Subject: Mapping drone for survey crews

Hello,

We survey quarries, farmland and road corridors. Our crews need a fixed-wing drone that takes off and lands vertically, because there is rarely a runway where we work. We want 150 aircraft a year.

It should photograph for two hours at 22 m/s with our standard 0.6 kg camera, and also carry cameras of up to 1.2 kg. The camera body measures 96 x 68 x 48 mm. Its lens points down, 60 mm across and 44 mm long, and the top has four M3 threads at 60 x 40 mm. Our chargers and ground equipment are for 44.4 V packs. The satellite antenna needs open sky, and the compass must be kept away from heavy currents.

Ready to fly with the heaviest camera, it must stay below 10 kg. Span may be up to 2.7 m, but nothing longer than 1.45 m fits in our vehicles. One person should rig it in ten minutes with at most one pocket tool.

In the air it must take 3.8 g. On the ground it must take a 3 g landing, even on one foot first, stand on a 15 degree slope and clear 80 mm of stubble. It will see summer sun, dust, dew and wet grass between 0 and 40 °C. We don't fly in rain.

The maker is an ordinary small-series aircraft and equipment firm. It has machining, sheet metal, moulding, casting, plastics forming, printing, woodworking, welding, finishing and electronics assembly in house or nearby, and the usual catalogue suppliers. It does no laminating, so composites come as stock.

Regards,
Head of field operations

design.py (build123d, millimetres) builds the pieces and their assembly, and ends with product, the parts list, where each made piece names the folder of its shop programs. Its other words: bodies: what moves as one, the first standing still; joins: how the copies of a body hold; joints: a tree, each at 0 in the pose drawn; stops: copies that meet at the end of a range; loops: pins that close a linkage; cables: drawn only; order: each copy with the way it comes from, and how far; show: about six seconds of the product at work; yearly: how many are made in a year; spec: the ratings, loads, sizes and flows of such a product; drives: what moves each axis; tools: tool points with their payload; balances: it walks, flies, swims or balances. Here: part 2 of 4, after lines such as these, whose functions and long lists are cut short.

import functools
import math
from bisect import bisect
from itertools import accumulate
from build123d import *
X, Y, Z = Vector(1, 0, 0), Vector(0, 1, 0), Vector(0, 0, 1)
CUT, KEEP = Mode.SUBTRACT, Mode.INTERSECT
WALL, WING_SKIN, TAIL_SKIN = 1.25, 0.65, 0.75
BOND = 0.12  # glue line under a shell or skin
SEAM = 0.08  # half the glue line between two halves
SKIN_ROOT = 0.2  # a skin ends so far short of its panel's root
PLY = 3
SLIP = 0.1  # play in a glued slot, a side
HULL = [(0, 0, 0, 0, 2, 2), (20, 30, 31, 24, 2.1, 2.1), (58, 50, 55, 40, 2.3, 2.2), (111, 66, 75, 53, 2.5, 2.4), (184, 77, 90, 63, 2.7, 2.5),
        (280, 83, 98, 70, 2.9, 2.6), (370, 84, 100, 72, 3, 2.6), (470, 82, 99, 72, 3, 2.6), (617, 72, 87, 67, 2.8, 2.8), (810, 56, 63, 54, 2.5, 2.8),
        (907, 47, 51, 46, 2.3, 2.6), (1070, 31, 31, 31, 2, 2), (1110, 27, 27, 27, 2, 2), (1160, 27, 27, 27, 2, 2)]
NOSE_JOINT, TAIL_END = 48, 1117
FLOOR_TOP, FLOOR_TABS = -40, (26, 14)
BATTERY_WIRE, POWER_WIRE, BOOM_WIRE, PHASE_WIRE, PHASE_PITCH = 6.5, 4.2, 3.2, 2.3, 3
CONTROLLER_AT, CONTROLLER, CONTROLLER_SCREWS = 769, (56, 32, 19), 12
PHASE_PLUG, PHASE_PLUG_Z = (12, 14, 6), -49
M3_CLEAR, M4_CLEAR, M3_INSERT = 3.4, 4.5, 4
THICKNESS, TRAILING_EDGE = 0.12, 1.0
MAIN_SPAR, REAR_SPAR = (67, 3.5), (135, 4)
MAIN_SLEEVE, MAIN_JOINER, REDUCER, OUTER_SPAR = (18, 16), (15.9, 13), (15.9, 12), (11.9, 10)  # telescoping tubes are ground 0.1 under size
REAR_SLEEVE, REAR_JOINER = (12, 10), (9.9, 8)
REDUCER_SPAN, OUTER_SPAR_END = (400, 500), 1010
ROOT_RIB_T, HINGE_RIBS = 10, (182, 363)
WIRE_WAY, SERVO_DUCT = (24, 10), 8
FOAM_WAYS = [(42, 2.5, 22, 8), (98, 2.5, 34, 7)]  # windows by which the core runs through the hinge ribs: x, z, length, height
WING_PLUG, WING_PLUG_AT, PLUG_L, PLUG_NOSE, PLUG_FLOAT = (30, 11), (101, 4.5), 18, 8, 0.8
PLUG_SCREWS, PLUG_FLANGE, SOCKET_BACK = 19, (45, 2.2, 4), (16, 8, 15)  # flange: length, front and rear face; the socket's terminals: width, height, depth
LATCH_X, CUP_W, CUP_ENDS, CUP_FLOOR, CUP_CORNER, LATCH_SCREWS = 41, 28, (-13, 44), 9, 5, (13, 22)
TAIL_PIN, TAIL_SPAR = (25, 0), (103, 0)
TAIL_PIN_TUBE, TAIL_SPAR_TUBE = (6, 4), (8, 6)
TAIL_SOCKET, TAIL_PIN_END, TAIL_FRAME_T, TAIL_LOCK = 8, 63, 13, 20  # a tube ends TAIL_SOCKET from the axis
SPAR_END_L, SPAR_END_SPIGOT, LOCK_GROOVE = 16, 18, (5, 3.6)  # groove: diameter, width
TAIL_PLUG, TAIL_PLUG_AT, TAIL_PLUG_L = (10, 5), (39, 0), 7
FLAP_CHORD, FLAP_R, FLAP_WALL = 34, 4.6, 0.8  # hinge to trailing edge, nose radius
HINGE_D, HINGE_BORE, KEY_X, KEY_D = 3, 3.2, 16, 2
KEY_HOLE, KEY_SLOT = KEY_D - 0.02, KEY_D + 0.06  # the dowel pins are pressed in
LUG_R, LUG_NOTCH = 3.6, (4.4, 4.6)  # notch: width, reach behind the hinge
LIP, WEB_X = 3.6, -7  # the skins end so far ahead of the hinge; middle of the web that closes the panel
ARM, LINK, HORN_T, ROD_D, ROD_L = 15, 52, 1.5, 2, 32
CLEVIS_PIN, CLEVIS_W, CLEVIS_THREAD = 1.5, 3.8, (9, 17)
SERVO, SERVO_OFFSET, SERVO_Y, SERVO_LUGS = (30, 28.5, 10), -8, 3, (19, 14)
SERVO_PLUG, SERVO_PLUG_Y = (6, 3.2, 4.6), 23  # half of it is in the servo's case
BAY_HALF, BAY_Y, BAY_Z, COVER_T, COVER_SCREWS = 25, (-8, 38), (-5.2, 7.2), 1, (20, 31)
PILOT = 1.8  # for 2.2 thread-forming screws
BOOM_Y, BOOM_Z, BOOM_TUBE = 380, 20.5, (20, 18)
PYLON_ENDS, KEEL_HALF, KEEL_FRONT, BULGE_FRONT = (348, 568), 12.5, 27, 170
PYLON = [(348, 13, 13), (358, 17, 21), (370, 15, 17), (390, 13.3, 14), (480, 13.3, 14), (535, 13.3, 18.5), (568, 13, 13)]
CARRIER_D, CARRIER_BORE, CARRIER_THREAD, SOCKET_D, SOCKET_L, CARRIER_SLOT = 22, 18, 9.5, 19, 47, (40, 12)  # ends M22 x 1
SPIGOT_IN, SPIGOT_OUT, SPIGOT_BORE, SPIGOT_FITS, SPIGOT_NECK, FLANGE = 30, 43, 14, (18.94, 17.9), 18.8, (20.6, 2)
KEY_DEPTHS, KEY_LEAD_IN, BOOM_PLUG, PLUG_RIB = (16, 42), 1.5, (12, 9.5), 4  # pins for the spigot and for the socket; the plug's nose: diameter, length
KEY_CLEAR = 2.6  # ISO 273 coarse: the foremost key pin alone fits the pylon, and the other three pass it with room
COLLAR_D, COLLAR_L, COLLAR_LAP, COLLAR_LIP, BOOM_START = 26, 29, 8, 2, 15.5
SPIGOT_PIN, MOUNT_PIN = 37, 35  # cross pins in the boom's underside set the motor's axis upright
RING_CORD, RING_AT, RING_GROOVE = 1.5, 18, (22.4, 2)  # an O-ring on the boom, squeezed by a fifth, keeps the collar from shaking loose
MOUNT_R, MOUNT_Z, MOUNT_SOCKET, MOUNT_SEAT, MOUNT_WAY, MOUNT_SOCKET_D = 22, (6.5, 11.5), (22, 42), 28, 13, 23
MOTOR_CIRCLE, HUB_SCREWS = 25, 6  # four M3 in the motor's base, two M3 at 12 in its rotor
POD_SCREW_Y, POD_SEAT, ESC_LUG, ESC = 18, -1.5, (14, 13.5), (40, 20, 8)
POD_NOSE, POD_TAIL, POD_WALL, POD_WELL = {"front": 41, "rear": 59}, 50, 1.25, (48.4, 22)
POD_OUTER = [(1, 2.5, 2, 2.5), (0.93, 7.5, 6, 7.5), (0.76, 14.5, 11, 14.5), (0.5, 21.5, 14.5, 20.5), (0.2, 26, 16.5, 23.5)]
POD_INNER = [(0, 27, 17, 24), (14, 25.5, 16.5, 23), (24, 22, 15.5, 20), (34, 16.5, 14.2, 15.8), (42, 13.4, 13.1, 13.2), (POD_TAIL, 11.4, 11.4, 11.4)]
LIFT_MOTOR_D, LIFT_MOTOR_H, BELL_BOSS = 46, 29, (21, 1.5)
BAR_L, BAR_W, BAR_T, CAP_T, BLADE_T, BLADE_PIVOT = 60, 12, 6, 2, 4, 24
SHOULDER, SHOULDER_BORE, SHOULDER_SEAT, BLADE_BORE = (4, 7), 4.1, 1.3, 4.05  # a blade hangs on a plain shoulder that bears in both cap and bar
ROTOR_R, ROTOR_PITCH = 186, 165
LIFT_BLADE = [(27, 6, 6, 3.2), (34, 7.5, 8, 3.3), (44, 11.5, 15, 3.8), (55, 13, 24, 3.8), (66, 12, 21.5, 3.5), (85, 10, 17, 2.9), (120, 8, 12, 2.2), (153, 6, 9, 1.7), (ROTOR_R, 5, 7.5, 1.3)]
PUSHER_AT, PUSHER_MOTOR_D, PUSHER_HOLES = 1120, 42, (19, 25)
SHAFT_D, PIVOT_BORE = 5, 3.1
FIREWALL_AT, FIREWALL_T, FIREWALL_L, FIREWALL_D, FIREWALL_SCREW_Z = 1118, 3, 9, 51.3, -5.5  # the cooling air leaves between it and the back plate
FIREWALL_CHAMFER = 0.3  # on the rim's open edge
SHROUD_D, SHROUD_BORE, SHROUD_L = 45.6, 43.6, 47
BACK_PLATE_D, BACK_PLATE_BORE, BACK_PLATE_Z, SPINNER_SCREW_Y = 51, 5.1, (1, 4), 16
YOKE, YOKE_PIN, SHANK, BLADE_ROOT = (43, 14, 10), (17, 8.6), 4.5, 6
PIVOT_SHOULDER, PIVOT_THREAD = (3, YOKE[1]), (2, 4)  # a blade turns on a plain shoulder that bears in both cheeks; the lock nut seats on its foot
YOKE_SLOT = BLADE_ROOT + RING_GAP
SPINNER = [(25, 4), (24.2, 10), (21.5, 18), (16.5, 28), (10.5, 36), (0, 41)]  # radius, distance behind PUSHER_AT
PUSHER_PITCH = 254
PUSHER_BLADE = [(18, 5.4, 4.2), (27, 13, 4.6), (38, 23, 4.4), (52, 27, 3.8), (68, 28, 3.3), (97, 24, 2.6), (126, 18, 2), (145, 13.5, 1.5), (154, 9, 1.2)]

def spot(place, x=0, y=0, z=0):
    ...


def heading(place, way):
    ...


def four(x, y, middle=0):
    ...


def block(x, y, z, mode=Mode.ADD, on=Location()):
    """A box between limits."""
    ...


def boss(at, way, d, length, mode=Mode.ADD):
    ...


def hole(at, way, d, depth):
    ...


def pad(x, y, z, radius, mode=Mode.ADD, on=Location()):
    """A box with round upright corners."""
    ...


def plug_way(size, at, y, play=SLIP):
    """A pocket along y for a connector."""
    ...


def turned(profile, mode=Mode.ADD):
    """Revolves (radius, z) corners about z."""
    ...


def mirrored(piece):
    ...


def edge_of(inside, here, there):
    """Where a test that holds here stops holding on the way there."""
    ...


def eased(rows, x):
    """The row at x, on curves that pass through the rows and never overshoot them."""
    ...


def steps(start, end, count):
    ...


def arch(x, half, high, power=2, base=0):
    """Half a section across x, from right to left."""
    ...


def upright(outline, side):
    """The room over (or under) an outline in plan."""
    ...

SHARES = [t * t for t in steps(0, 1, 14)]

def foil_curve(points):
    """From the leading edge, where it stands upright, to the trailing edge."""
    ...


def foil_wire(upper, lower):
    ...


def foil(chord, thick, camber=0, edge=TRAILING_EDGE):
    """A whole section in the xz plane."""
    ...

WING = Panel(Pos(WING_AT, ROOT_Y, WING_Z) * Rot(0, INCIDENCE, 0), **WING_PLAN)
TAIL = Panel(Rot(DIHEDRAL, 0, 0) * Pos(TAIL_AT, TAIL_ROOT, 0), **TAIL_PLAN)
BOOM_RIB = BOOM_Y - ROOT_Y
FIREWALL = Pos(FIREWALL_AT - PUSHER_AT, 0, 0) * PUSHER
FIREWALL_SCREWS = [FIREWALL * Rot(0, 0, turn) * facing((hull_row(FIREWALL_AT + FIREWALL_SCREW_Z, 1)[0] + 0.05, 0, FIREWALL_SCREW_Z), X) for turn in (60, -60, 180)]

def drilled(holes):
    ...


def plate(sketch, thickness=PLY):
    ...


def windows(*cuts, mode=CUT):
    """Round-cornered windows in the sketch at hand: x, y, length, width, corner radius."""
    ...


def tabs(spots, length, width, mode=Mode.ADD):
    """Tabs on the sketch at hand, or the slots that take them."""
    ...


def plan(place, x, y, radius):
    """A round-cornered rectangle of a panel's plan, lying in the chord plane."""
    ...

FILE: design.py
def cup_outline(grow=0):
    half = CUP_W / 2 + grow
    return plan(Pos(LATCH_X, 0), (-half, half), (-half - 4, CUP_ENDS[1] + grow), half - 0.5)


def bulge_outline(grow=0):
    return plan(Pos(0, BOOM_RIB), (BULGE_FRONT - grow, 235), (-KEEL_HALF - grow, KEEL_HALF + grow), 8 + grow)


def skin_openings(panel, side):
    """What the router cuts out of a skin, in plan."""
    cuts = [plan(panel.hinge, (-LIP, FLAP_CHORD + 6), (-HORN_T - 1.2, panel.flap_length + 1.5), 1.5)]
    if side < 0:
        cuts.append(plan(panel.servo, (SERVO_OFFSET - BAY_HALF - 0.9, SERVO_OFFSET + BAY_HALF + 0.9), (BAY_Y[0] - SLIP, BAY_Y[1] + SLIP), 1.5))
    if panel is WING and side > 0:
        cuts += [cup_outline(0.15), bulge_outline(0.15)]
    if panel is WING and side < 0:
        cuts.append(plan(Pos(0, BOOM_RIB), (KEEL_FRONT - 2, 225), (-KEEL_HALF - 0.15, KEEL_HALF + 0.15), 1.5))
    return cuts


@functools.cache
def skin(panel, side):
    with BuildPart() as part:
        add(panel.half(side))
        block((-10, 250), (SKIN_ROOT, panel.span + 1), (side * SEAM, side * 30), KEEP)
        add(panel.half(side, panel.skin), mode=CUT)
        add([upright(Pos(0, 0, -2 * side) * outline, side) for outline in skin_openings(panel, side)], mode=CUT)
    return part.part


def make_upper_wing_skin_right():
    return skin(WING, 1)


def make_upper_wing_skin_left():
    return mirrored(skin(WING, 1))


def make_lower_wing_skin_right():
    return skin(WING, -1)


def make_lower_wing_skin_left():
    return mirrored(skin(WING, -1))


def make_upper_tail_skin_right():
    return skin(TAIL, 1)


def make_upper_tail_skin_left():
    return mirrored(skin(TAIL, 1))


def make_lower_tail_skin_right():
    return skin(TAIL, -1)


def make_lower_tail_skin_left():
    return mirrored(skin(TAIL, -1))


def rib_place(panel, y, hinged=False):
    """A rib's sketch has x aft and y up: along the stream at y, or square to the hinge at y along it."""
    return (panel.hinge * Pos(0, y, -panel.hinge.position.Z) if hinged else Pos(0, y, 0)) * Rot(90, 0, 0)


def between_skins(panel, place, start=None, end=None, nose=True):
    """The room between a panel's skins for a plate at that place; an end that isn't given lies where the room is 1.6 deep."""
    def room(x, side):
        return min(panel.height(p.X, p.Y, side, panel.skin + BOND) for p in (spot(place, x, 0, z) for z in (-PLY / 2, PLY / 2)))

    if start is None:
        crest = panel.crest(place.position.Y) - place.position.X
        start, limit = (edge_of(lambda x: min(room(x, 1), room(x, -1)) > 0.8, crest, crest + reach) for reach in (-120, 200))
        end = limit if end is None else end
    xs = [start + (end - start) * (t * t if nose else t) for t in steps(0, 1, 18)]
    with BuildSketch() as sketch:
        with BuildLine():
            upper, lower = (Edge.make_spline([(x, side * room(x, side)) for x in xs], parameters=list(range(len(xs)))) for side in (1, -1))
            add([upper, lower])
            Line(upper @ 0, lower @ 0)
            Line(upper @ 1, lower @ 1)
        make_face()
    return sketch.sketch


def along_rib(place, x):
    """Where x of the panel lies in a rib's sketch."""
    return (x - place.position.X) / heading(place, X).X


def rib_windows(place, ways):
    return [(along_rib(place, x), z, length, high, high / 2 - 0.1) for x, z, length, high in ways]


def rib(panel, place, tubes=(), ways=(), end=None, hinge=False):
    """Tubes: place in the section and diameter. Ways for wires or foam: x, z, length, height."""
    lean = abs(heading(place, X).Y)
    with BuildSketch() as sketch:
        add(between_skins(panel, place, end=end))
        if hinge == "lug":
            with Locations((WEB_X / 2, panel.hinge.position.Z)):
                SlotCenterToCenter(-WEB_X, 2 * LUG_R)
            tabs([(WEB_X, panel.hinge.position.Z - 5)], PLY, 10, CUT)
        if hinge:
            with Locations((0, panel.hinge.position.Z)):
                Circle(HINGE_D / 2 + 0.05, mode=CUT)
        for (x, z), (d, _) in tubes:
            with Locations((along_rib(place, x), z)):
                Circle(d / 2 + SLIP + lean * PLY / 2, mode=CUT)
        windows(*rib_windows(place, ways))
    return plate(sketch.sketch)


WEB_FRONT = WEB_X - PLY / 2
# Two ribs flank the pylon and two the servo; two carry the hinge, and one closes the aileron's cut-out
WING_RIB_PLACES = [rib_place(WING, BOOM_RIB + side * (KEEL_HALF + SLIP + PLY / 2)) for side in (-1, 1)] + [
    rib_place(WING, y, True) for y in (BAY_Y[0] - SLIP - PLY / 2, BAY_Y[1] + SLIP + PLY / 2, *HINGE_RIBS, WING.flap_length + 2 + PLY / 2)]
TAIL_RIB_PLACES = [rib_place(TAIL, y, True) for y in (BAY_Y[1] + SLIP + PLY / 2, TAIL.flap_length + 2 + PLY / 2)]
BOTH_SPARS = [(MAIN_SPAR, MAIN_SLEEVE), (REAR_SPAR, REAR_SLEEVE)]
TAIL_TUBES = [(TAIL_PIN, TAIL_PIN_TUBE), (TAIL_SPAR, TAIL_SPAR_TUBE)]
LOOM_WAY = (*WING_PLUG_AT, *WIRE_WAY)
SERVO_WIRE = [Vector(110, BOOM_RIB + 10, WING_PLUG_AT[1]), Vector(138, 521, 2.5)]  # the aileron's lead runs from the pylon to behind its bay


def make_wing_rib_1():
    return rib(WING, WING_RIB_PLACES[0], BOTH_SPARS, [LOOM_WAY])


def make_wing_rib_2():
    """The rear sleeve ends against it."""
    return rib(WING, WING_RIB_PLACES[1], BOTH_SPARS[:1], [LOOM_WAY])


def make_wing_rib_3():
    return rib(WING, WING_RIB_PLACES[2], [(MAIN_SPAR, OUTER_SPAR)], [(SERVO_WIRE[1].X, SERVO_WIRE[1].Z, 16, 7)], hinge=True)


def make_wing_rib_4():
    return rib(WING, WING_RIB_PLACES[3], [(MAIN_SPAR, OUTER_SPAR)], end=WEB_FRONT)


def make_wing_rib_5():
    return rib(WING, WING_RIB_PLACES[4], [(MAIN_SPAR, OUTER_SPAR)], FOAM_WAYS, end=WEB_FRONT + 1, hinge="lug")


def make_wing_rib_6():
    return rib(WING, WING_RIB_PLACES[5], [(MAIN_SPAR, OUTER_SPAR)], FOAM_WAYS, end=WEB_FRONT + 1, hinge="lug")


def make_wing_rib_7():
    return rib(WING, WING_RIB_PLACES[6], hinge=True)


def make_tail_rib_1():
    return rib(TAIL, TAIL_RIB_PLACES[0], TAIL_TUBES, end=WEB_FRONT)


def make_tail_rib_2():
    return rib(TAIL, TAIL_RIB_PLACES[1], TAIL_TUBES[1:], hinge=True)


def web_place(panel):
    """The web's sketch has x along the hinge and y up."""
    return panel.hinge * Location(Plane((WEB_X, 0, -panel.hinge.position.Z), x_dir=Y, z_dir=X))


def web(panel, laps=()):
    """Closes the panel ahead of its control surface; the hinge ribs are halved into it."""
    with BuildSketch() as sketch:
        add(between_skins(panel, web_place(panel), BAY_Y[0], panel.flap_length + 2 - SLIP, False))
        if laps:
            tabs([(y, panel.hinge.position.Z + 5) for y in laps], PLY, 10, CUT)
    return plate(sketch.sketch)


def make_wing_web():
    return web(WING, HINGE_RIBS)


def make_tail_web():
    return web(TAIL)


def tube_ways(tubes, start, end):
    for (x, z), (d, _) in tubes:
        hole((x, start, z), Y, d + 2 * SLIP, end - start)


@functools.cache
def make_wing_root_rib_right():
    """With the cup in which the wing's latch lies."""
    with BuildPart() as cup:
        add(WING.length(0.05, CUP_ENDS[1] + 2))
        add(upright(Pos(0, 0, CUP_FLOOR - 7) * cup_outline(), 1), mode=KEEP)
    with BuildPart() as part:
        add(WING.length(0.05, ROOT_RIB_T, WING_SKIN + 1.5 * BOND))
        for ends in ((0, 2.4), (215, 240)):
            block(ends, (-1, 20), (-9, 9), CUT)
        add(cup.part)
        add(upright(Pos(0, 0, CUP_FLOOR - 1) * cup_outline(-3), 1), mode=CUT)
        tube_ways(BOTH_SPARS, -1, 30)
        plug_way(WING_PLUG, WING_PLUG_AT, (-1, 30), PLUG_FLOAT)
        plug_way((PLUG_FLANGE[0], WING_PLUG[1]), WING_PLUG_AT, (-1, PLUG_FLANGE[2]), PLUG_FLOAT)
        for side in (1, -1):
            hole((WING_PLUG_AT[0] + side * PLUG_SCREWS, 0, WING_PLUG_AT[1]), Y, PILOT, ROOT_RIB_T)
        pad((147, 186), (-1, 7), (-ROOT_RIB_T - 1, -1.5), 3.5, CUT, Rot(90, 0, 0))
        for y in LATCH_SCREWS:
            hole((LATCH_X, y, CUP_FLOOR), -Z, PILOT, 7)
    return part.part


def make_wing_root_rib_left():
    return mirrored(make_wing_root_rib_right())


@functools.cache
def make_tail_root_rib_right():
    with BuildPart() as part:
        add(TAIL.length(0.05, 16, TAIL_SKIN + BOND))
        block((-150, 60), (BAY_Y[0] - SLIP, 30), (-20, 20), CUT, TAIL.hinge)
        block((152, 180), (-1, 20), (-9, 9), CUT)
        tube_ways(TAIL_TUBES, -1, 30)
        plug_way(TAIL_PLUG, TAIL_PLUG_AT, (-1, 30))
        pad((52, 92), (-5, 5), (-20, -1.5), 4.5, CUT, Rot(90, 0, 0))
        hole(spot(TAIL.hinge, y=BAY_Y[0] - PLY - 0.5), heading(TAIL.hinge, Y), HINGE_D + 0.1, 10)
    return part.part


def make_tail_root_rib_left():
    return mirrored(make_tail_root_rib_right())


# Rigid polyurethane foam is poured between the ribs as a panel's skins are closed in their fixture; the ducts are cast round mandrels
# It carries the skins against buckling under lift and sun, and backs their seam from end to end
def core(panel, start, end, first=None, last=None):
    """The room between a panel's skins from y = start to end, or to the faces of the ribs at those places."""
    def section(y):
        def room(x, side):
            return panel.height(x, y, side, panel.skin + SEAM)

        lead, trail = (edge_of(lambda x: min(room(x, 1), room(x, -1)) > least, panel.crest(y), edge) for edge, least in zip(panel.edges(y), (0.03, 0.3)))
        xs = [lead + u * (trail - lead) for u in SHARES[1:]]
        return foil_wire(*(foil_curve([(lead, y, 0), *((x, y, side * room(x, side)) for x in xs)]) for side in (1, -1)))

    bend = panel.span - panel.tip
    with BuildPart() as part:
        add(Solid.make_loft([section(y) for y in ([start, end] if end < bend else [start, *steps(bend, end, 8)])], True))
        for place, side in ((first, 1), (last, -1)):
            if place:
                split(bisect_by=Plane(place).offset(-side * (PLY / 2 + SEAM)), keep=Keep.BOTTOM if side > 0 else Keep.TOP)
    return part.part


@functools.cache
def make_inner_core_right():
    with BuildPart() as part:
        add(core(WING, ROOT_RIB_T + SEAM, BOOM_RIB, last=WING_RIB_PLACES[0]))
        add(upright(Pos(0, 0, CUP_FLOOR - 7 - SEAM) * cup_outline(SEAM), 1), mode=CUT)
        tube_ways(BOTH_SPARS, 0, BOOM_RIB)
        plug_way(WING_PLUG, WING_PLUG_AT, (0, PLUG_L + 10), PLUG_FLOAT)
        plug_way(WIRE_WAY, WING_PLUG_AT, (0, BOOM_RIB))
    return part.part


@functools.cache
def make_middle_core_right():
    start, end = SERVO_WIRE
    with BuildPart() as part:
        add(core(WING, BOOM_RIB, WING.hinge.position.Y + 5, *WING_RIB_PLACES[1:3]))
        tube_ways(BOTH_SPARS[:1], BOOM_RIB, REDUCER_SPAN[1] + 0.2)
        tube_ways([(MAIN_SPAR, OUTER_SPAR)], BOOM_RIB, OUTER_SPAR_END)
        hole(start, end - start, SERVO_DUCT, (end - start).length + 2)
    return part.part


@functools.cache
def make_outer_core_right():
    with BuildPart() as part:
        add(core(WING, WING.hinge.position.Y, WING_RIB_PLACES[6].position.Y, WING_RIB_PLACES[3], WING_RIB_PLACES[6]))
        block((WEB_FRONT - SEAM, 60), (0, 600), (-20, 20), CUT, WING.hinge)
        tube_ways([(MAIN_SPAR, OUTER_SPAR)], BOOM_RIB, OUTER_SPAR_END + SLIP)
        for place in WING_RIB_PLACES[4:6]:
            with BuildSketch(place) as rib_room:
                Rectangle(400, 60)
                windows(*rib_windows(place, FOAM_WAYS))
            extrude(rib_room.sketch, PLY / 2 + SEAM, both=True, mode=CUT)
    return part.part


def make_inner_core_left():
    return mirrored(make_inner_core_right())


def make_middle_core_left():
    return mirrored(make_middle_core_right())


def make_outer_core_left():
    return mirrored(make_outer_core_right())


def make_tail_core():
    with BuildPart() as part:
        add(core(TAIL, TAIL.hinge.position.Y, TAIL_RIB_PLACES[1].position.Y + 5, *TAIL_RIB_PLACES))
        block((WEB_FRONT - SEAM, 60), (0, 600), (-20, 20), CUT, TAIL.hinge)
        tube_ways(TAIL_TUBES[:1], 0, TAIL_PIN_END + SLIP)
        tube_ways(TAIL_TUBES[1:], 0, TAIL.span)
    return part.part


SPAR_END_FITS = (TAIL_SPAR_TUBE[0] - 0.05, TAIL_SPAR_TUBE[1] - 0.1)  # in the frame's socket, in the spar


def make_tail_spar_end():
    """Bonded in the spar; the thumb screw that locks the panel lies across its groove"""
    head, spigot = (d / 2 for d in SPAR_END_FITS)
    neck, near, far = LOCK_GROOVE[0] / 2, *(TAIL_LOCK - TAIL_SOCKET + side * LOCK_GROOVE[1] / 2 for side in (-1, 1))
    end = SPAR_END_L + SPAR_END_SPIGOT
    with BuildPart() as part:
        turned([(0, 0), (head - 0.8, 0), (head, 0.8), (head, near), (neck, near), (neck, far), (head, far), (head, SPAR_END_L), (spigot, SPAR_END_L), (spigot, end - 0.5), (spigot - 0.5, end), (0, end)])
    return part.part


# ---------------------------------------------------------------- control surfaces and their links
def flap_outline(inset=0):
    """Round nose on the hinge, straight flanks to the trailing edge."""
    with BuildSketch() as sketch:
        Circle(FLAP_R)
        turn = math.asin((FLAP_R - TRAILING_EDGE / 2) / FLAP_CHORD)
        x, y = FLAP_R * math.sin(turn), FLAP_R * math.cos(turn)
        Polygon((x, -y), (FLAP_CHORD, -TRAILING_EDGE / 2), (FLAP_CHORD, TRAILING_EDGE / 2), (x, y), align=None)
    return sketch.sketch


@functools.cache
def flap_profile():
    """Three cells, the hinge's bore and a bore for the horn's key."""
    def flank(x):
        return FLAP_R / math.cos(turn) - x * math.tan(turn) - FLAP_WALL

    turn = math.asin((FLAP_R - TRAILING_EDGE / 2) / FLAP_CHORD)
    with BuildSketch() as sketch:
        add(flap_outline())
        with BuildSketch(mode=Mode.PRIVATE) as cells:
            Circle(FLAP_R - FLAP_WALL)
            Rectangle(FLAP_WALL, 10, mode=CUT)
            Rectangle(10, 10, align=(Align.MIN, Align.CENTER), mode=CUT)
            for start, end in ((FLAP_WALL / 2, KEY_X - KEY_D / 2 - FLAP_WALL), (KEY_X + KEY_D / 2 + FLAP_WALL, 27)):
                Polygon((start, -flank(start)), (end, -flank(end)), (end, flank(end)), (start, flank(start)), align=None)
            Circle(HINGE_BORE / 2 + FLAP_WALL, mode=CUT)
        add(cells.sketch, mode=CUT)
        Circle(HINGE_BORE / 2, mode=CUT)
        with Locations((KEY_X, 0)):
            Circle(KEY_D / 2 + 0.05, mode=CUT)
    return sketch.face()


def flap(length, notches=()):
    """Lies along y, like the hinge."""
    with BuildPart() as part:
        extrude(Plane.XZ * flap_profile(), length, dir=Y)
        for y in notches:
            pad((-10, LUG_NOTCH[1]), (y - LUG_NOTCH[0] / 2, y + LUG_NOTCH[0] / 2), (-6, 6), 1.5, CUT)
    return part.part


def make_aileron():
    return flap(WING.flap_length, HINGE_RIBS)


def make_ruddervator():
    return flap(TAIL.flap_length)


def make_horn():
    """Caps the inner end of a control surface, on the hinge rod and a key pin"""
    with BuildSketch() as sketch:
        add(flap_outline())
        with Locations((24, 0)):
            Rectangle(20, 10, align=(Align.MIN, Align.CENTER), mode=CUT)
        Polygon((1.8, -3), (-2.4, -ARM + 1.2), (2, -ARM - 1.7), (14.5, -2), align=None)
        with Locations((0, -ARM)):
            Circle(3)
            Circle(CLEVIS_PIN / 2 + 0.05, mode=CUT)
        Circle(HINGE_BORE / 2, mode=CUT)
        with Locations((KEY_X, 0)):
            Circle(KEY_HOLE / 2, mode=CUT)
    return plate(sketch.sketch, HORN_T)


def make_servo_frame():
    """Bonded between two ribs. The servo's shaft is its y axis, shifted by the servo's offset"""
    with BuildPart() as part:
        pad((-BAY_HALF, BAY_HALF), BAY_Y, BAY_Z, 2)
        half = SERVO[0] / 2 + 0.3
        block((-half, half), (SERVO_Y - 1, BAY_Y[1] - 2), (BAY_Z[0], SERVO[2] / 2 + 0.3), CUT)
        block((-BAY_HALF + 2, BAY_HALF - 2), (BAY_Y[0] + 2, SERVO_Y + 5), (BAY_Z[0], SERVO[2] / 2 + 0.3), CUT)
        block((-BAY_HALF + 2, BAY_HALF - 2), (SERVO_Y, SERVO_LUGS[1] + 4), (BAY_Z[0], 0.8), CUT)
        block((-BAY_HALF, BAY_HALF), (SERVO_PLUG_Y - 3, SERVO_PLUG_Y + 3), (BAY_Z[0], 3), CUT)
        for side in (1, -1):
            hole((side * SERVO_LUGS[0], SERVO_LUGS[1], 0), Z, PILOT, 10)
            hole((side * COVER_SCREWS[0], COVER_SCREWS[1], BAY_Z[0]), Z, PILOT, 8)
    return part.part


def make_servo_cover():
    with BuildSketch() as sketch:
        windows((0, sum(BAY_Y) / 2, 2 * BAY_HALF, BAY_Y[1] - BAY_Y[0] - 0.4, 2), mode=Mode.ADD)
        windows((-SERVO_OFFSET, -HORN_T / 2, 19, 3.6, 1.5))
        with Locations(*((side * COVER_SCREWS[0], COVER_SCREWS[1]) for side in (1, -1))):
            Circle(1.25, mode=CUT)
    return plate(sketch.sketch, COVER_T)


# ---------------------------------------------------------------- booms
BOOM = Pos(0, BOOM_Y, BOOM_Z)
CARRIER_ENDS = (PYLON_ENDS[0] - CARRIER_THREAD, PYLON_ENDS[1] + CARRIER_THREAD)
CARRIER_L = CARRIER_ENDS[1] - CARRIER_ENDS[0]
RELIEF, CARRIER_ROOT = 2, 20.6  # behind each thread: width, diameter
COLLAR_BORES = (CARRIER_D + 0.4, SPIGOT_NECK + 0.3, BOOM_TUBE[0] + 0.4)  # relief, lip, round the boom
KEY_STATIONS = [end + side * depth for end, side in zip(CARRIER_ENDS, (1, -1)) for depth in KEY_DEPTHS]
PYLON_KEY_HOLES = [(x, KEY_D if x == min(KEY_STATIONS) else KEY_CLEAR) for x in KEY_STATIONS]


@functools.cache
def make_pylon_right():
    """Its keel is bonded between two ribs and under both spars; its tail rises through the trailing edge. The key pins pass through it, and the foremost sets the carrier until its bond has cured."""
    wing = BOOM.inverse() * WING.frame
    piece = wing * WING.length(BOOM_RIB - 25, BOOM_RIB + 25)
    with BuildPart() as part:
        sections = [Wire([arch(x, half, high), arch(x, half, -PYLON[0][1])]) for x in steps(*PYLON_ENDS, 36) for half, high in [eased(PYLON, x)]]
        add(Solid.make_loft(sections))
        add((Pos(-BOND, 0, -BOND) * piece) & (wing * Solid.make_box(KEEL_FRONT + 9.8, 60, 60, Plane((-10, BOOM_RIB - 30, -30)))), mode=CUT)
        block((KEEL_FRONT, 208), (BOOM_RIB - KEEL_HALF, BOOM_RIB + KEEL_HALF), (-11, 1), on=wing)
        with BuildSketch(wing):
            inboard, outboard = ((WING.edges(y)[1] + SLIP, y) for y in (BOOM_RIB - KEEL_HALF, BOOM_RIB + KEEL_HALF))
            Polygon((200, inboard[1]), inboard, outboard, (200, outboard[1]), align=None)
        extrude(amount=-11)
        block((KEEL_FRONT, 120), (BOOM_RIB - KEEL_HALF, BOOM_RIB + KEEL_HALF), (-19, -10), on=wing)
        add(piece & (wing * Pos(0, 0, -20) * upright(bulge_outline(), 1)))
        for start, end in ((32, 54), (80, 125), (146, 166)):
            pad((start, end), (BOOM_RIB - 9, BOOM_RIB + 9), (-16, 8), 3, CUT, wing)
        for (x, z), (d, _) in BOTH_SPARS:
            hole(spot(wing, x, BOOM_RIB - 20, z), Y, d + 2 * SLIP, 40)
        hole((PYLON_ENDS[0], 0, 0), X, CARRIER_D + 0.2, CARRIER_L)
        for x, d in PYLON_KEY_HOLES:
            hole((x, 0, 0), -Z, d, 20)
    return part.part


def make_pylon_left():
    return mirrored(make_pylon_right())


def make_boom_carrier():
    """A tube through the pylon with a keyed socket and a thread at each end; its x points down"""
    half, r = CARRIER_L / 2, CARRIER_D / 2
    with BuildPart() as part:
        end = [(r, half - CARRIER_THREAD - RELIEF), (CARRIER_ROOT / 2, half - CARRIER_THREAD - RELIEF), (CARRIER_ROOT / 2, half - CARRIER_THREAD), (r, half - CARRIER_THREAD), (r, half - 0.6), (r - 0.6, half),
               (SOCKET_D / 2 + 0.3, half), (SOCKET_D / 2, half - 0.3), (SOCKET_D / 2, half - SOCKET_L), (CARRIER_BORE / 2, half - SOCKET_L)]
        turned([*end, *((x, -z) for x, z in end[::-1])])
        pad((-CARRIER_SLOT[1] / 2, CARRIER_SLOT[1] / 2), (-CARRIER_SLOT[0] / 2, CARRIER_SLOT[0] / 2), (-r - 1, 0), 5, CUT, Location(Plane.YZ))
        for x in KEY_STATIONS:
            hole((0, 0, x - sum(CARRIER_ENDS) / 2), X, KEY_HOLE, r)
    return part.part


def spigot_slot(depth, lead_in=0):
    """A slot in the spigot's end: x along the spigot from its flange, y across. It runs out past the end."""
    half, mouth = KEY_SLOT / 2, -SPIGOT_IN
    with BuildSketch() as sketch:
        windows((mouth + depth / 2 - 2, 0, depth + 4, KEY_SLOT, 1), mode=Mode.ADD)
        if lead_in:
            Polygon((mouth - 4, -half - lead_in), (mouth, -half - lead_in), (mouth + 2 * lead_in, -half), (mouth + 2 * lead_in, half), (mouth, half + lead_in), (mouth - 4, half + lead_in), align=None)
    return sketch.face()


SPIGOT_SLOTS = {1: (SPIGOT_IN - KEY_DEPTHS[0] + 2, KEY_LEAD_IN), -1: (PLUG_RIB + 1, 0)}  # below for the key, above for the plug's rib


def make_boom_spigot():
    """The boom is bonded and pinned on it, against its neck; the collar draws its flange against the carrier, whose pin enters its slot"""
    socket, boom, neck = *(d / 2 for d in SPIGOT_FITS), SPIGOT_NECK / 2
    with BuildPart() as part:
        turned([(SPIGOT_BORE / 2, -SPIGOT_IN), (socket - 0.8, -SPIGOT_IN), (socket, -SPIGOT_IN + 0.8), (socket, 0), (FLANGE[0] / 2, 0), (FLANGE[0] / 2, FLANGE[1]), (neck, FLANGE[1]),
                (neck, BOOM_START), (boom, BOOM_START), (boom, SPIGOT_OUT - 0.8), (boom - 0.8, SPIGOT_OUT), (SPIGOT_BORE / 2, SPIGOT_OUT)])
        for side, slot in SPIGOT_SLOTS.items():
            extrude(Plane.ZY * spigot_slot(*slot), 12, dir=X * side, mode=CUT)
        hole((0, 0, SPIGOT_PIN), X, KEY_HOLE, 12)
    return part.part


def make_boom(length):
    """Carbon tube, bought cut to length and drilled on one line for its two cross pins."""
    with BuildPart() as part:
        add(make_tube(BOOM_TUBE, length))
        for z in (SPIGOT_PIN - BOOM_START, length + MOUNT_SEAT - MOUNT_PIN):
            hole((0, 0, z), X, KEY_D, 12)
    return part.part


def make_boom_collar():
    """M22 x 1. Its z = 0 lies at the carrier's end."""
    r, thread, start, end, lip = COLLAR_D / 2, CARRIER_D / 2, -COLLAR_LAP, COLLAR_L - COLLAR_LAP, FLANGE[1] + COLLAR_LIP
    relief, neck, boom = (d / 2 for d in COLLAR_BORES)
    with BuildPart() as part:
        turned([(thread, start), (r - 0.5, start), (r, start + 0.5), (r, end - 1), (r - 1, end), (boom + 0.3, end), (boom, end - 0.3), (boom, lip),
                (neck, lip), (neck, FLANGE[1]), (relief, FLANGE[1]), (relief, FLANGE[1] - RELIEF), (thread, FLANGE[1] - RELIEF)])
        hole((0, 0, RING_AT - RING_GROOVE[1] / 2), Z, *RING_GROOVE)
    return part.part


MOTOR_SCREWS = four(MOTOR_CIRCLE / 2 * math.sqrt(0.5), MOTOR_CIRCLE / 2 * math.sqrt(0.5))
ESC_SCREWS = [ESC_LUG, (-ESC_LUG[0], -ESC_LUG[1])]
POD_SCREWS = [(0, POD_SCREW_Y), (0, -POD_SCREW_Y)]
MOUNT_BORE, MOUNT_HOLE, MOUNT_BLEND, COUNTERSINK = BOOM_TUBE[0] + 0.1, 12, 4.5, 6.8


def make_motor_mount():
    """A motor plate on a socket for the boom; x points to the wing"""
    with BuildPart() as part:
        with BuildSketch(Plane.XY.offset(MOUNT_Z[0])) as outline:
            Circle(MOUNT_R)
            Rectangle(MOUNT_SOCKET[0], MOUNT_SOCKET_D, align=(Align.MIN, Align.CENTER))
            fillet([v for v in outline.vertices() if abs(v.Y) > 1 and 0 < v.X < MOUNT_SOCKET[0] - 1], MOUNT_BLEND)
        extrude(amount=MOUNT_Z[1] - MOUNT_Z[0])
        boss((MOUNT_SOCKET[0], 0, 0), X, MOUNT_SOCKET_D, MOUNT_SOCKET[1] - MOUNT_SOCKET[0])
        hole((MOUNT_SEAT, 0, 0), X, MOUNT_BORE, 20)
        hole((MOUNT_SOCKET[0], 0, 0), X, MOUNT_WAY, 20)
        hole((MOUNT_PIN, 0, 0), -Z, KEY_HOLE, 15)
        with Locations(Plane.XY.offset(MOUNT_Z[0]).rotated((180, 0, 0))):
            with Locations(*MOTOR_SCREWS):
                CounterSinkHole(M3_CLEAR / 2, COUNTERSINK / 2, 6, 90)
        for x, y in ESC_SCREWS + POD_SCREWS:
            hole((x, y, MOUNT_Z[0]), Z, 3, 6)
        hole((0, 0, MOUNT_Z[0]), Z, MOUNT_HOLE, 6)
    return part.part


def pod_body(which, side, inset=0):
    rows = [(-share * POD_NOSE[which], *sizes) for share, *sizes in POD_OUTER] + POD_INNER
    start, end = rows[0][0] + 2 * inset, POD_TAIL - 2 * inset

    def section(x):
        before, here, after = (eased(rows, x + d) for d in (-0.2, 0, 0.2))
        half, depth, high = (v - inset * math.hypot(1, (b - a) / 0.4) for v, a, b in zip(here, before, after))
        curve = arch(x, half, high if side > 0 else -depth, 2, -side * (0.3 if inset else -0.05))
        return Wire([curve, Edge.make_line(curve @ 1, curve @ 0)])

    return Solid.make_loft([section(start + (end - start) * t ** 1.4) for t in steps(0, 1, 16)])

def pod_half(which, side):
    with BuildPart() as part:
        add(pod_body(which, side))
        if side > 0:
            boss((0, 0, 5), Z, POD_WELL[0] + 2 * POD_WALL, POD_WELL[1] - 5)  # a collar round the motor
        add(pod_body(which, side, POD_WALL), mode=CUT)
        if side > 0:
            # A saddle that is bonded on the mount's socket, and the well that the motor stands in
            add(pod_body(which, side, POD_WALL / 2) & Solid.make_box(8, 60, 30, Plane((MOUNT_SEAT + 2, -30, 0.05))))
            hole((0, 0, 1), Z, POD_WELL[0], 30)
        else:
            posts = [Solid.make_cylinder(4.3, 30, Plane((x, y, -20))) for x, y in POD_SCREWS]
            add([post & pod_body(which, side, POD_WALL / 2) for post in posts])
            for x, y in POD_SCREWS:
                boss((x, y, -1), Z, 8, MOUNT_Z[0] + 1)
                hole((x, y, -20), Z, M3_CLEAR, 30)
                hole((x, y, POD_SEAT), -Z, 6, 20)
            for y in (-7, 0, 7):  # cooling slots for the controller
                pad((-14, 14), (y - 1.5, y + 1.5), (-20, -5), 1.4, CUT)
        hole((MOUNT_SOCKET[0] - 0.3, 0, 0), X, MOUNT_SOCKET_D + 0.2, MOUNT_SOCKET[1] - MOUNT_SOCKET[0] + 0.5)
        hole((MOUNT_SOCKET[1], 0, 0), X, BOOM_TUBE[0] + 0.2, 20)
    return part.part


def make_front_pod():
    return pod_half("front", 1)


def make_front_pod_cover():
    return pod_half("front", -1)


def make_rear_pod():
    return pod_half("rear", 1)


def make_rear_pod_cover():
    return pod_half("rear", -1)


BAR_HOLES = [(x, 0) for x in (-BLADE_PIVOT, -HUB_SCREWS, HUB_SCREWS, BLADE_PIVOT)]
BAR_BOSS, BAR_PILOT = 12, 4  # half the raised middle's length; the bore for the motor's pilot


def make_rotor_bar():
    """Sits on the motor's pilot; a blade lies on each end, beside the raised middle."""
    with BuildPart() as part:
        with BuildSketch():
            SlotOverall(BAR_L, BAR_W)
        extrude(amount=BAR_T)
        block((-BAR_BOSS, BAR_BOSS), (-BAR_W / 2, BAR_W / 2), (BAR_T, BAR_T + BLADE_T))
        for x, y in BAR_HOLES:
            hole((x, y, 0), Z, 3 if abs(x) == BLADE_PIVOT else M3_CLEAR, 10)
        for x, y in BAR_HOLES[::3]:
            hole((x, y, BAR_T), -Z, SHOULDER_BORE, SHOULDER_SEAT)
        hole((0, 0, 0), Z, BAR_PILOT, 10)
    return part.part


def make_rotor_cap():
    with BuildSketch() as sketch:
        SlotOverall(BAR_L, BAR_W)
        for x, y in BAR_HOLES:
            with Locations((x, y)):
                Circle((SHOULDER_BORE if abs(x) == BLADE_PIVOT else M3_CLEAR) / 2, mode=CUT)
    return plate(sketch.sketch, CAP_T)


# ---------------------------------------------------------------- pusher: z aft, x along the yoke
PUSHER_SCREWS = [(x, y) for a, b in ((PUSHER_HOLES[0] / 2, 0), (0, PUSHER_HOLES[1] / 2)) for x, y in ((a, b), (-a, -b))]
FIREWALL_VENTS, FIREWALL_VENT_D, FIREWALL_HOLE, FIREWALL_RIM = four(10, 10), 9, 10, 2 * HULL[-1][1]  # the vents lie over the windows in the motor's base
LEAD_NOTCH, LEAD_R, SLEEVE_T = (12, 13), (SHROUD_D + PHASE_WIRE) / 2 + 0.05, 0.25  # the motor's leads come out by a window, width and reach, and lie on top of the shroud


def lead_window():
    """Its x runs along the firewall's axis."""
    width, reach = LEAD_NOTCH
    with BuildSketch() as sketch:
        windows((-(reach + FIREWALL_T) / 2, 0, reach - FIREWALL_T, width, 2.5), mode=Mode.ADD)
    return sketch.face()


def make_firewall():
    """A cup in the tail cone's end. The motor hangs in its shroud, which leads the cooling air through it and keeps the leads off its bell."""
    rim_r, r, middle, rim = FIREWALL_RIM / 2, FIREWALL_D / 2, FIREWALL_HOLE / 2, TAIL_END - FIREWALL_AT
    with BuildPart() as part:
        turned([(middle, 0), (rim_r - FIREWALL_CHAMFER, 0), (rim_r, -FIREWALL_CHAMFER), (rim_r, rim), (r, rim), (r, -FIREWALL_L + 0.5), (r - 0.5, -FIREWALL_L), (SHROUD_D / 2, -FIREWALL_L),
                (SHROUD_D / 2, -SHROUD_L + 0.3), (SHROUD_D / 2 - 0.3, -SHROUD_L), (SHROUD_BORE / 2, -SHROUD_L), (SHROUD_BORE / 2, -FIREWALL_T), (middle, -FIREWALL_T)])
        with Locations(*PUSHER_SCREWS):
            CounterSinkHole(M3_CLEAR / 2, COUNTERSINK / 2, 4, 90)
        with Locations(*FIREWALL_VENTS):
            Hole(FIREWALL_VENT_D / 2, 4)
        extrude(Plane.ZY * lead_window(), 30, dir=X, mode=CUT)
        for screw in FIREWALL_SCREWS:
            drilled([(FIREWALL.inverse() * screw, 2.5, 7)])
    return part.part


def make_back_plate():
    with BuildSketch() as sketch:
        Circle(BACK_PLATE_D / 2)
        Circle(BACK_PLATE_BORE / 2, mode=CUT)
        with Locations((0, SPINNER_SCREW_Y), (0, -SPINNER_SCREW_Y)):
            Circle(1.5, mode=CUT)
    return plate(sketch.sketch, BACK_PLATE_Z[1] - BACK_PLATE_Z[0])


YOKE_FLOOR = YOKE_PIN[0] - SHANK - 0.05  # the folded blade rests here
YOKE_SET_Z = BACK_PLATE_Z[1] + YOKE[2] / 2


def make_yoke():
    """A fork for each blade and the O-ring that keeps it from dropping; a set screw bears on the shaft's flat."""
    with BuildPart() as part:
        pad((-YOKE[0] / 2, YOKE[0] / 2), (-YOKE[1] / 2, YOKE[1] / 2), (BACK_PLATE_Z[1], BACK_PLATE_Z[1] + YOKE[2]), 1)
        hole((0, 0, 0), Z, SHAFT_D, 20)
        hole((0, 0, YOKE_SET_Z), Y, 3, 10)
        for side in (1, -1):
            pad((side * YOKE_FLOOR, side * 30), (-YOKE_SLOT / 2, YOKE_SLOT / 2), (0, 20), 1.5, CUT)
            hole((side * YOKE_PIN[0], -YOKE[1] / 2, YOKE_PIN[1]), Y, PIVOT_SHOULDER[0], YOKE[1])
    return part.part


SPINNER_SEAT, SPINNER_ROOF = 9, 26
SPINNER_NOTCH = 4  # room round each pivot for a 4 mm socket


def make_spinner():
    def dome(inset):
        with BuildPart() as solid:
            with BuildSketch(Plane.XZ):
                with BuildLine():
                    points = [(max(r - inset, 0), z - inset * (z > 30)) for r, z in SPINNER]
                    Spline(*points, tangents=[(-0.05, 1), (-1, 0)])
                    Polyline(points[-1], (0, points[0][1]), points[0])
                make_face()
            revolve(axis=Axis.Z)
        return solid.part

    with BuildPart() as part:
        add(dome(0))
        posts = [Solid.make_box(9, 14, 40, Plane((-4.5, side * (SPINNER_SCREW_Y + 2.5) - 7, 0))) for side in (1, -1)]
        add(dome(2) - posts - Solid.make_cylinder(30, 20, Plane((0, 0, SPINNER_ROOF))), mode=CUT)
        for side in (1, -1):
            block((side * 8, side * 30), (-YOKE[1] / 2 - 0.4, YOKE[1] / 2 + 0.4), (0, 45), CUT)
            hole((0, side * SPINNER_SCREW_Y, 0), Z, M3_CLEAR, 20)
            pad((-3, 3), (side * (SPINNER_SCREW_Y - 3), side * 30), (SPINNER_SEAT, 45), 2.9, CUT)
            pad((side * (YOKE_PIN[0] - SPINNER_NOTCH), side * 30), (-3, YOKE_PIN[1] + SPINNER_NOTCH), (-30, 30), 3, CUT, Rot(90, 0, 0))  # for the pivot screw and its nut
    return part.part


# ---------------------------------------------------------------- bought parts
def screw(d, length, head_d, head_h, key):
    with BuildPart() as part:
        turned([(0, -length), (d / 2 - 0.3, -length), (d / 2, -length + 0.3), (d / 2, 0), (head_d / 2, 0), (head_d / 2, 0.15 * head_h), (0.42 * head_d, 0.6 * head_h), (0.28 * head_d, head_h), (0, head_h)])
        with BuildSketch(Plane.XY.offset(head_h)):
            RegularPolygon(key / 2, 6, major_radius=False)
        extrude(amount=-0.6 * head_h, mode=CUT)
    return part.part


@functools.cache
def make_button_screw(d, length):
    return screw(d, length, *{2.5: (4.7, 1.4, 1.5), 3: (5.7, 1.65, 2), 4: (7.6, 2.2, 2.5)}[d])


def make_tapping_screw(length):
    with BuildPart() as part:
        turned([(0, -length), (0.2, -length), (1.1, -length + 1.8), (1.1, 0), (2.1, 0), (2.1, 1), (1.4, 1.8), (0, 1.8)])
        block((-1, 1), (-0.25, 0.25), (0.8, 2), CUT)
        block((-0.25, 0.25), (-1, 1), (0.8, 2), CUT)
    return part.part


def make_countersunk_screw(length):
    with BuildPart() as part:
        turned([(0, -length), (1.2, -length), (1.5, -length + 0.3), (1.5, -1.86), (3.36, 0), (0, 0)])
        with BuildSketch():
            RegularPolygon(1, 6, major_radius=False)
        extrude(amount=-1.2, mode=CUT)
    return part.part


def make_shoulder_screw(shoulder, length, head_d, head_h, key=0, d=3):
    """Its z = 0 lies at the shoulder's foot. Without a key it is a thumb screw."""
    r, high = shoulder[0] / 2, shoulder[1]
    with BuildPart() as part:
        turned([(0, -length), (d / 2 - 0.3, -length), (d / 2, -length + 0.3), (d / 2, 0), (r - 0.02, 0), (r - 0.02, high), (head_d / 2, high), (head_d / 2, high + head_h - 0.3), (head_d / 2 - 0.3, high + head_h), (0, high + head_h)])
        if key:
            with BuildSketch(Plane.XY.offset(high + head_h)):
                RegularPolygon(key / 2, 6, major_radius=False)
            extrude(amount=-1.6, mode=CUT)
    return part.part


def make_tube(sizes, length):
    with BuildPart() as part:
        boss((0, 0, 0), Z, sizes[0], length)
        if sizes[1]:
            hole((0, 0, 0), Z, sizes[1], length)
    return part.part


def make_hexagon(flats, d, length, stud=0):
    """A nut or a spacer; a spacer with a stud has a blind thread at its other end."""
    with BuildPart() as part:
        with BuildSketch():
            RegularPolygon(flats / 2, 6, major_radius=False)
        extrude(amount=length)
        hole((0, 0, length), -Z, d, min(8, length - 2) if stud else length)
        if stud:
            boss((0, 0, 0), -Z, d, stud)
    return part.part


def make_plug_in(d, length):
    """A heat-set insert or a set screw: it hangs under z = 0."""
    with BuildPart() as part:
        boss((0, 0, 0), -Z, d[0], length)
        if d[1]:
            hole((0, 0, 0), -Z, d[1], length)
    return part.part


def make_anchor_nut(d):
    with BuildPart() as part:
        turned([(d / 2, 0), (4.5, 0), (4.5, -1), (d / 2 + 1.5, -1), (d / 2 + 1.5, -4), (d / 2, -4)])
    return part.part


def make_box(size, radius=2, holes=(), d=3, depth=6):
    """A cased unit that stands on z = 0, with tapped holes in that face."""
    with BuildPart() as part:
        pad((-size[0] / 2, size[0] / 2), (-size[1] / 2, size[1] / 2), (0, size[2]), radius)
        for x, y in holes:
            hole((x, y, 0), Z, d, depth)
    return part.part


BEARING = (11, 5)  # 685: outside diameter and width, on a shaft of 5


def stator(base_d, base_h, core_d, core_h, screws, vents=()):
    """Base, bearing tube and a twelve-tooth wound core."""
    top = base_h + core_h + 4
    with BuildPart() as part:
        turned([(0, 0), (base_d / 2, 0), (base_d / 2, base_h - 1), (base_d / 2 - 1, base_h), (7.5, base_h), (7.5, top), (0, top)])
        with BuildSketch(Plane.XY.offset(base_h + 3)):
            Circle(9.5)
            with PolarLocations(core_d / 4 + 3.5, 12):
                Rectangle(core_d / 2 - 10, 3.8)
            with PolarLocations(core_d / 2 - 1.3, 12):
                Rectangle(1.4, core_d / 5.5)
        extrude(amount=core_h)
        hole((0, 0, 0), Z, 9, top)
        hole((0, 0, 0), Z, BEARING[0], BEARING[1] + 1.5)
        hole((0, 0, top), -Z, BEARING[0], BEARING[1])
        for x, y in screws:
            hole((x, y, 0), Z, 3, base_h)
        for x, y in vents:
            hole((x, y, 0), Z, FIREWALL_VENT_D, base_h)
    return part.part


def bell(d, start, end, seat, vents):
    """A can with fourteen magnets and a spoked end round a raised boss; its hub bears on the upper bearing at seat."""
    r, face = BELL_BOSS[0] / 2, end - BELL_BOSS[1]
    with BuildPart() as part:
        turned([(d / 2 - 1.2, start), (d / 2, start), (d / 2, end - 3), (d / 2 - 2, face), (r, face), (r, end), (0, end), (0, seat), (3.4, seat), (3.4, seat + 0.6), (9, seat + 0.6), (10, end - 3), (d / 2 - 1.2, end - 4)])
        with BuildSketch(Plane.XY.offset(start + 2)):
            with PolarLocations(d / 2 - 1.9, 14):
                Rectangle(1.6, 6)
        extrude(amount=seat - start - 3)
        with BuildSketch(Plane.XY.offset(end)):
            with PolarLocations(d / 2 - 7.5, vents, 90 / vents * 2):
                SlotOverall(10, 5.5, rotation=90)
        extrude(amount=-4.5, mode=CUT)
    return part.part


LIFT_STACK, PUSHER_STACK = (40, 5.5, 40, 12), (40, 6.5, 36, 24)  # base diameter and height, core diameter and height


def stack_top(stack):
    return stack[1] + stack[3] + 4


def make_lift_stator():
    return stator(*LIFT_STACK, MOTOR_SCREWS)


def make_lift_rotor():
    with BuildPart() as part:
        add(bell(LIFT_MOTOR_D, LIFT_STACK[1] + 0.8, LIFT_MOTOR_H, stack_top(LIFT_STACK), 6))
        boss((0, 0, 0.3), Z, SHAFT_D - 0.02, LIFT_MOTOR_H - 1)
        boss((0, 0, 0.8), Z, 6.8, 0.7)  # circlip
        boss((0, 0, LIFT_MOTOR_H), Z, BAR_PILOT - 0.04, 4)
        for side in (1, -1):
            hole((side * HUB_SCREWS, 0, LIFT_MOTOR_H), -Z, 3, 6.6)
    return part.part


def make_pusher_stator():
    return stator(*PUSHER_STACK, PUSHER_SCREWS, FIREWALL_VENTS)


PUSHER_SHAFT = 27  # out of the motor's base, with a collar, a flat and an M5 end
PUSHER_BASE = FIREWALL_AT - FIREWALL_T - PUSHER_AT


def make_pusher_rotor():
    collar = PUSHER_BASE - BACK_PLATE_Z[0]
    with BuildPart() as part:
        add(bell(PUSHER_MOTOR_D, PUSHER_STACK[1] + 0.8, stack_top(PUSHER_STACK) + 6, stack_top(PUSHER_STACK), 5))
        boss((0, 0, -PUSHER_SHAFT), Z, SHAFT_D - 0.02, PUSHER_SHAFT + stack_top(PUSHER_STACK) + 1)
        turned([(0, collar), (4.5, collar), (4.5, -0.5), (3.4, -0.5), (3.4, 1.5), (0, 1.5)])
        block((-3, 3), (-3, -2), (PUSHER_BASE - YOKE_SET_Z - 3, PUSHER_BASE - YOKE_SET_Z + 3), CUT)
    return part.part


def make_lead_sleeve():
    """Shrunk over the shroud and the three leads on it."""
    with BuildSketch() as inside:
        with BuildLine(mode=Mode.PRIVATE) as rounds:
            CenterArc((0, 0), SHROUD_D / 2, 0, 360)
            for side in (1, -1):
                CenterArc((LEAD_R, side * PHASE_PITCH), PHASE_WIRE / 2, 0, 360)
        make_hull(rounds.edges())
    with BuildPart() as part:
        with BuildSketch():
            offset(inside.sketch, SLEEVE_T)
            add(inside.sketch, mode=CUT)
        extrude(amount=SHROUD_L - LEAD_NOTCH[1] - 4)
    return part.part


def twist(pitch, radius):
    return math.degrees(math.atan(pitch / (2 * math.pi * radius)))


@functools.cache
def make_lift_blade_ccw():
    """Lies along x from the rotor's axis and leads toward y."""
    def section(r, ahead, behind, thick):
        lean = eased([(20, 0), (36, 0), (56, 1), (200, 1)], r)[0]
        angle = twist(ROTOR_PITCH, r) * lean
        slant = 1 / math.cos(math.radians(angle))
        return Pos(r, 0, 0) * Rot(angle, 0, 0) * Rot(0, 0, -90) * Pos(-ahead * slant, 0, 0) * foil((ahead + behind) * slant, thick, 0.04 * lean, 0.4)

    with BuildPart() as part:
        add(Solid.make_loft([section(r, *eased(LIFT_BLADE, r)) for r in steps(LIFT_BLADE[0][0], ROTOR_R, 28)]))
        boss((BLADE_PIVOT, 0, -BLADE_T / 2), Z, 15, BLADE_T)
        hole((BLADE_PIVOT, 0, -5), Z, BLADE_BORE, 10)
    return part.part


def make_lift_blade_cw():
    return mirrored(make_lift_blade_ccw())


def make_pusher_blade():
    """Drawn folded: it lies along z from its pivot, which is y. Opened along x, it leads toward y and pulls toward the nose."""
    def section(length, width, thick):
        angle = twist(PUSHER_PITCH, YOKE_PIN[0] + length) * min((length - 16) / 26, 1)
        chord = width / math.cos(math.radians(angle))
        return Pos(0, 0, length) * Rot(0, 0, -90 - angle) * Rot(90, 0, 0) * Pos(-chord / 2, 0, 0) * foil(chord, thick, -0.03 * (length > 30), 0.4)

    with BuildPart() as part:
        Cylinder(SHANK - 0.1, BLADE_ROOT - 0.3, rotation=(90, 0, 0))
        fillet(part.edges().filter_by(GeomType.CIRCLE), 1.6)
        for z, half in ((0, SHANK), (10, SHANK), (22, 2.4)):
            with BuildSketch(Plane.XY.offset(z)):
                RectangleRounded(2 * half, BLADE_ROOT - 0.2, 1.6)
        loft(ruled=True)
        add(Solid.make_loft([section(length, *eased(PUSHER_BLADE, length)) for length in steps(PUSHER_BLADE[0][0], PUSHER_BLADE[-1][0], 18)]))
        boss((0, -BLADE_ROOT / 2, 0), Y, 7, BLADE_ROOT)
        hole((0, -5, 0), Y, PIVOT_BORE, 10)
    return part.part


def make_servo_case():
    """Its shaft is the y axis; it has a socket for its lead at each end."""
    with BuildPart() as part:
        block((SERVO_OFFSET - SERVO[0] / 2, SERVO_OFFSET + SERVO[0] / 2), (SERVO_Y, SERVO_Y + SERVO[1]), (-SERVO[2] / 2, SERVO[2] / 2))
        pad((SERVO_OFFSET - SERVO_LUGS[0] - 3, SERVO_OFFSET + SERVO_LUGS[0] + 3), (SERVO_LUGS[1] - 3.5, SERVO_LUGS[1] + 3.5), (-0.8, 0.8), 2)
        hole((0, SERVO_Y, 0), Y, 5, 6)
        for side in (1, -1):
            hole((SERVO_OFFSET + side * SERVO_LUGS[0], SERVO_LUGS[1], -1), Z, 2.4, 2)
            with Locations((SERVO_OFFSET + side * SERVO[0] / 2, SERVO_PLUG_Y, 0)):
                Box(*SERVO_PLUG, mode=CUT)
    return part.part


def make_servo_arm():
    with BuildPart() as part:
        with BuildSketch(Plane.XZ):
            Circle(4)
            Polygon((-3, 0), (-2.2, -ARM), (2.2, -ARM), (3, 0), align=None)
            with Locations((0, -ARM)):
                Circle(2.4)
                Circle(CLEVIS_PIN / 2 + 0.05, mode=CUT)
        extrude(amount=HORN_T)
        boss((0, 0, 0), Y, 7, SERVO_Y - 0.1)
        boss((0, 0, 0), Y, 4.94, SERVO_Y + 5.5)
    return part.part


def make_clevis():
    """Its pin is the y axis, and its thread runs along x."""
    start, end = CLEVIS_THREAD
    with BuildPart() as part:
        pad((-2.2, start + 2), (-2.2, 2.2), (-CLEVIS_W / 2, CLEVIS_W / 2), 2, on=Rot(90, 0, 0))
        boss((start, 0, 0), X, CLEVIS_W - 0.2, end - start)
        block((-3, start - 1), (-HORN_T / 2 - 0.15, HORN_T / 2 + 0.15), (-3, 3), CUT)
        hole((start - 2, 0, 0), X, ROD_D, end)
        hole((0, -3, 0), Y, CLEVIS_PIN + 0.04, 6)
    return part.part


def make_clevis_pin():
    with BuildPart() as part:
        turned([(0, -CLEVIS_W - 1.6), (CLEVIS_PIN / 2, -CLEVIS_W - 1.6), (CLEVIS_PIN / 2, 0), (1.5, 0), (1.5, 0.5), (0, 0.5)])
    return part.part


def make_o_ring(bore, cord):
    with BuildPart() as part:
        Torus((bore + cord) / 2, cord / 2)
    return part.part


def make_lift_controller():
    """Hangs under z = 0 by two lugs of its heat spreader."""
    with BuildPart() as part:
        pad((-ESC[0] / 2, ESC[0] / 2), (-ESC[1] / 2, ESC[1] / 2), (-ESC[2], 0), 2)
        for x, y in ESC_SCREWS:
            pad((x - 3.5, x + 3.5), (y * 0.5, y * 1.26), (-1.5, 0), 2)
            hole((x, y, 0), -Z, 3.2, 2)
    return part.part


def make_pusher_controller():
    with BuildPart() as part:
        add(make_box(CONTROLLER, 2, [(-CONTROLLER_SCREWS, 0), (CONTROLLER_SCREWS, 0)]))
        for y in range(-12, 13, 4):
            block((-30, 30), (y - 1.2, y + 1.2), (CONTROLLER[2] - 6, CONTROLLER[2]), CUT)
        with Locations((CONTROLLER[0] / 2, 0, FLOOR_TOP - PLY - PHASE_PLUG_Z)):
            Box(*PHASE_PLUG, mode=CUT)
    return part.part


def make_small_plug(size):
    with BuildPart() as part:
        Box(*size)
    return part.part


def plug_body(size, y, mode=Mode.ADD):
    """A box about the y axis."""
    block((-size[0] / 2, size[0] / 2), y, (-size[1] / 2, size[1] / 2), mode)


def make_wing_socket():
    """Its body lies behind y = 0, in the fairing, and its terminals reach through the shell."""
    with BuildPart() as part:
        plug_body([size - 2.2 for size in WING_PLUG], (0, PLUG_NOSE))
        chamfer(part.faces().sort_by(Axis.Y)[-1].edges(), 1.2)
        plug_body(WING_PLUG, (-7, 0))
        plug_body(SOCKET_BACK[:2], (-SOCKET_BACK[2], -7))
    return part.part


def make_wing_plug():
    mouth = 0.2
    with BuildPart() as part:
        plug_body(WING_PLUG, (mouth, PLUG_L))
        plug_body([size - 2 for size in WING_PLUG], (0, PLUG_NOSE + 0.5), CUT)
        chamfer(part.faces().sort_by(Axis.Y)[0].inner_wires()[0].edges(), 0.6)
        for side in (1, -1):
            block((side * (WING_PLUG[0] / 2 - 0.5), side * PLUG_FLANGE[0] / 2), PLUG_FLANGE[1:], (-WING_PLUG[1] / 2, WING_PLUG[1] / 2))
            hole((side * PLUG_SCREWS, 0, 0), Y, 2.4, PLUG_L)
    return part.part


def make_tail_socket():
    """Three sprung pins, which press on the pads of the panel's plug wherever they land."""
    with BuildPart() as part:
        plug_body(TAIL_PLUG, (-5, -0.2))
        for k in (-1, 0, 1):
            boss((k * 2.54, -0.2, 0), Y, 1, 0.4)
    return part.part


def make_tail_plug():
    with BuildPart() as part:
        plug_body(TAIL_PLUG, (0.2, TAIL_PLUG_L))
    return part.part


def make_boom_socket():
    """The second key pin enters its side."""
    r, mouth, face = SOCKET_D / 2 - 0.05, BOOM_PLUG[0] / 2 + 0.1, -SPIGOT_IN - 0.5
    with BuildPart() as part:
        turned([(0, -SOCKET_L), (r, -SOCKET_L), (r, face), (mouth + 0.5, face), (mouth, face - 0.5), (mouth, face - BOOM_PLUG[1]), (0, face - BOOM_PLUG[1])])
        block((SPIGOT_BORE / 2 - 0.2, r), (-KEY_SLOT / 2, KEY_SLOT / 2), (-SOCKET_L, -KEY_DEPTHS[1] + 2), CUT)
    return part.part


def make_boom_plug():
    """Its rib lies in the spigot's upper slot. Each of the four stations has its own coding, so no boom fits another's place"""
    r, nose, tip = SPIGOT_BORE / 2 - 0.05, BOOM_PLUG[0] / 2, -SPIGOT_IN - BOOM_PLUG[1]
    with BuildPart() as part:
        turned([(0, tip), (nose - 0.8, tip), (nose, tip + 0.8), (nose, -SPIGOT_IN), (r, -SPIGOT_IN), (r, -SPIGOT_IN + 12), (0, -SPIGOT_IN + 12)])
        block((-r - 1.4, -nose), (-KEY_D / 2, KEY_D / 2), (-SPIGOT_IN, -SPIGOT_IN + PLUG_RIB))
    return part.part
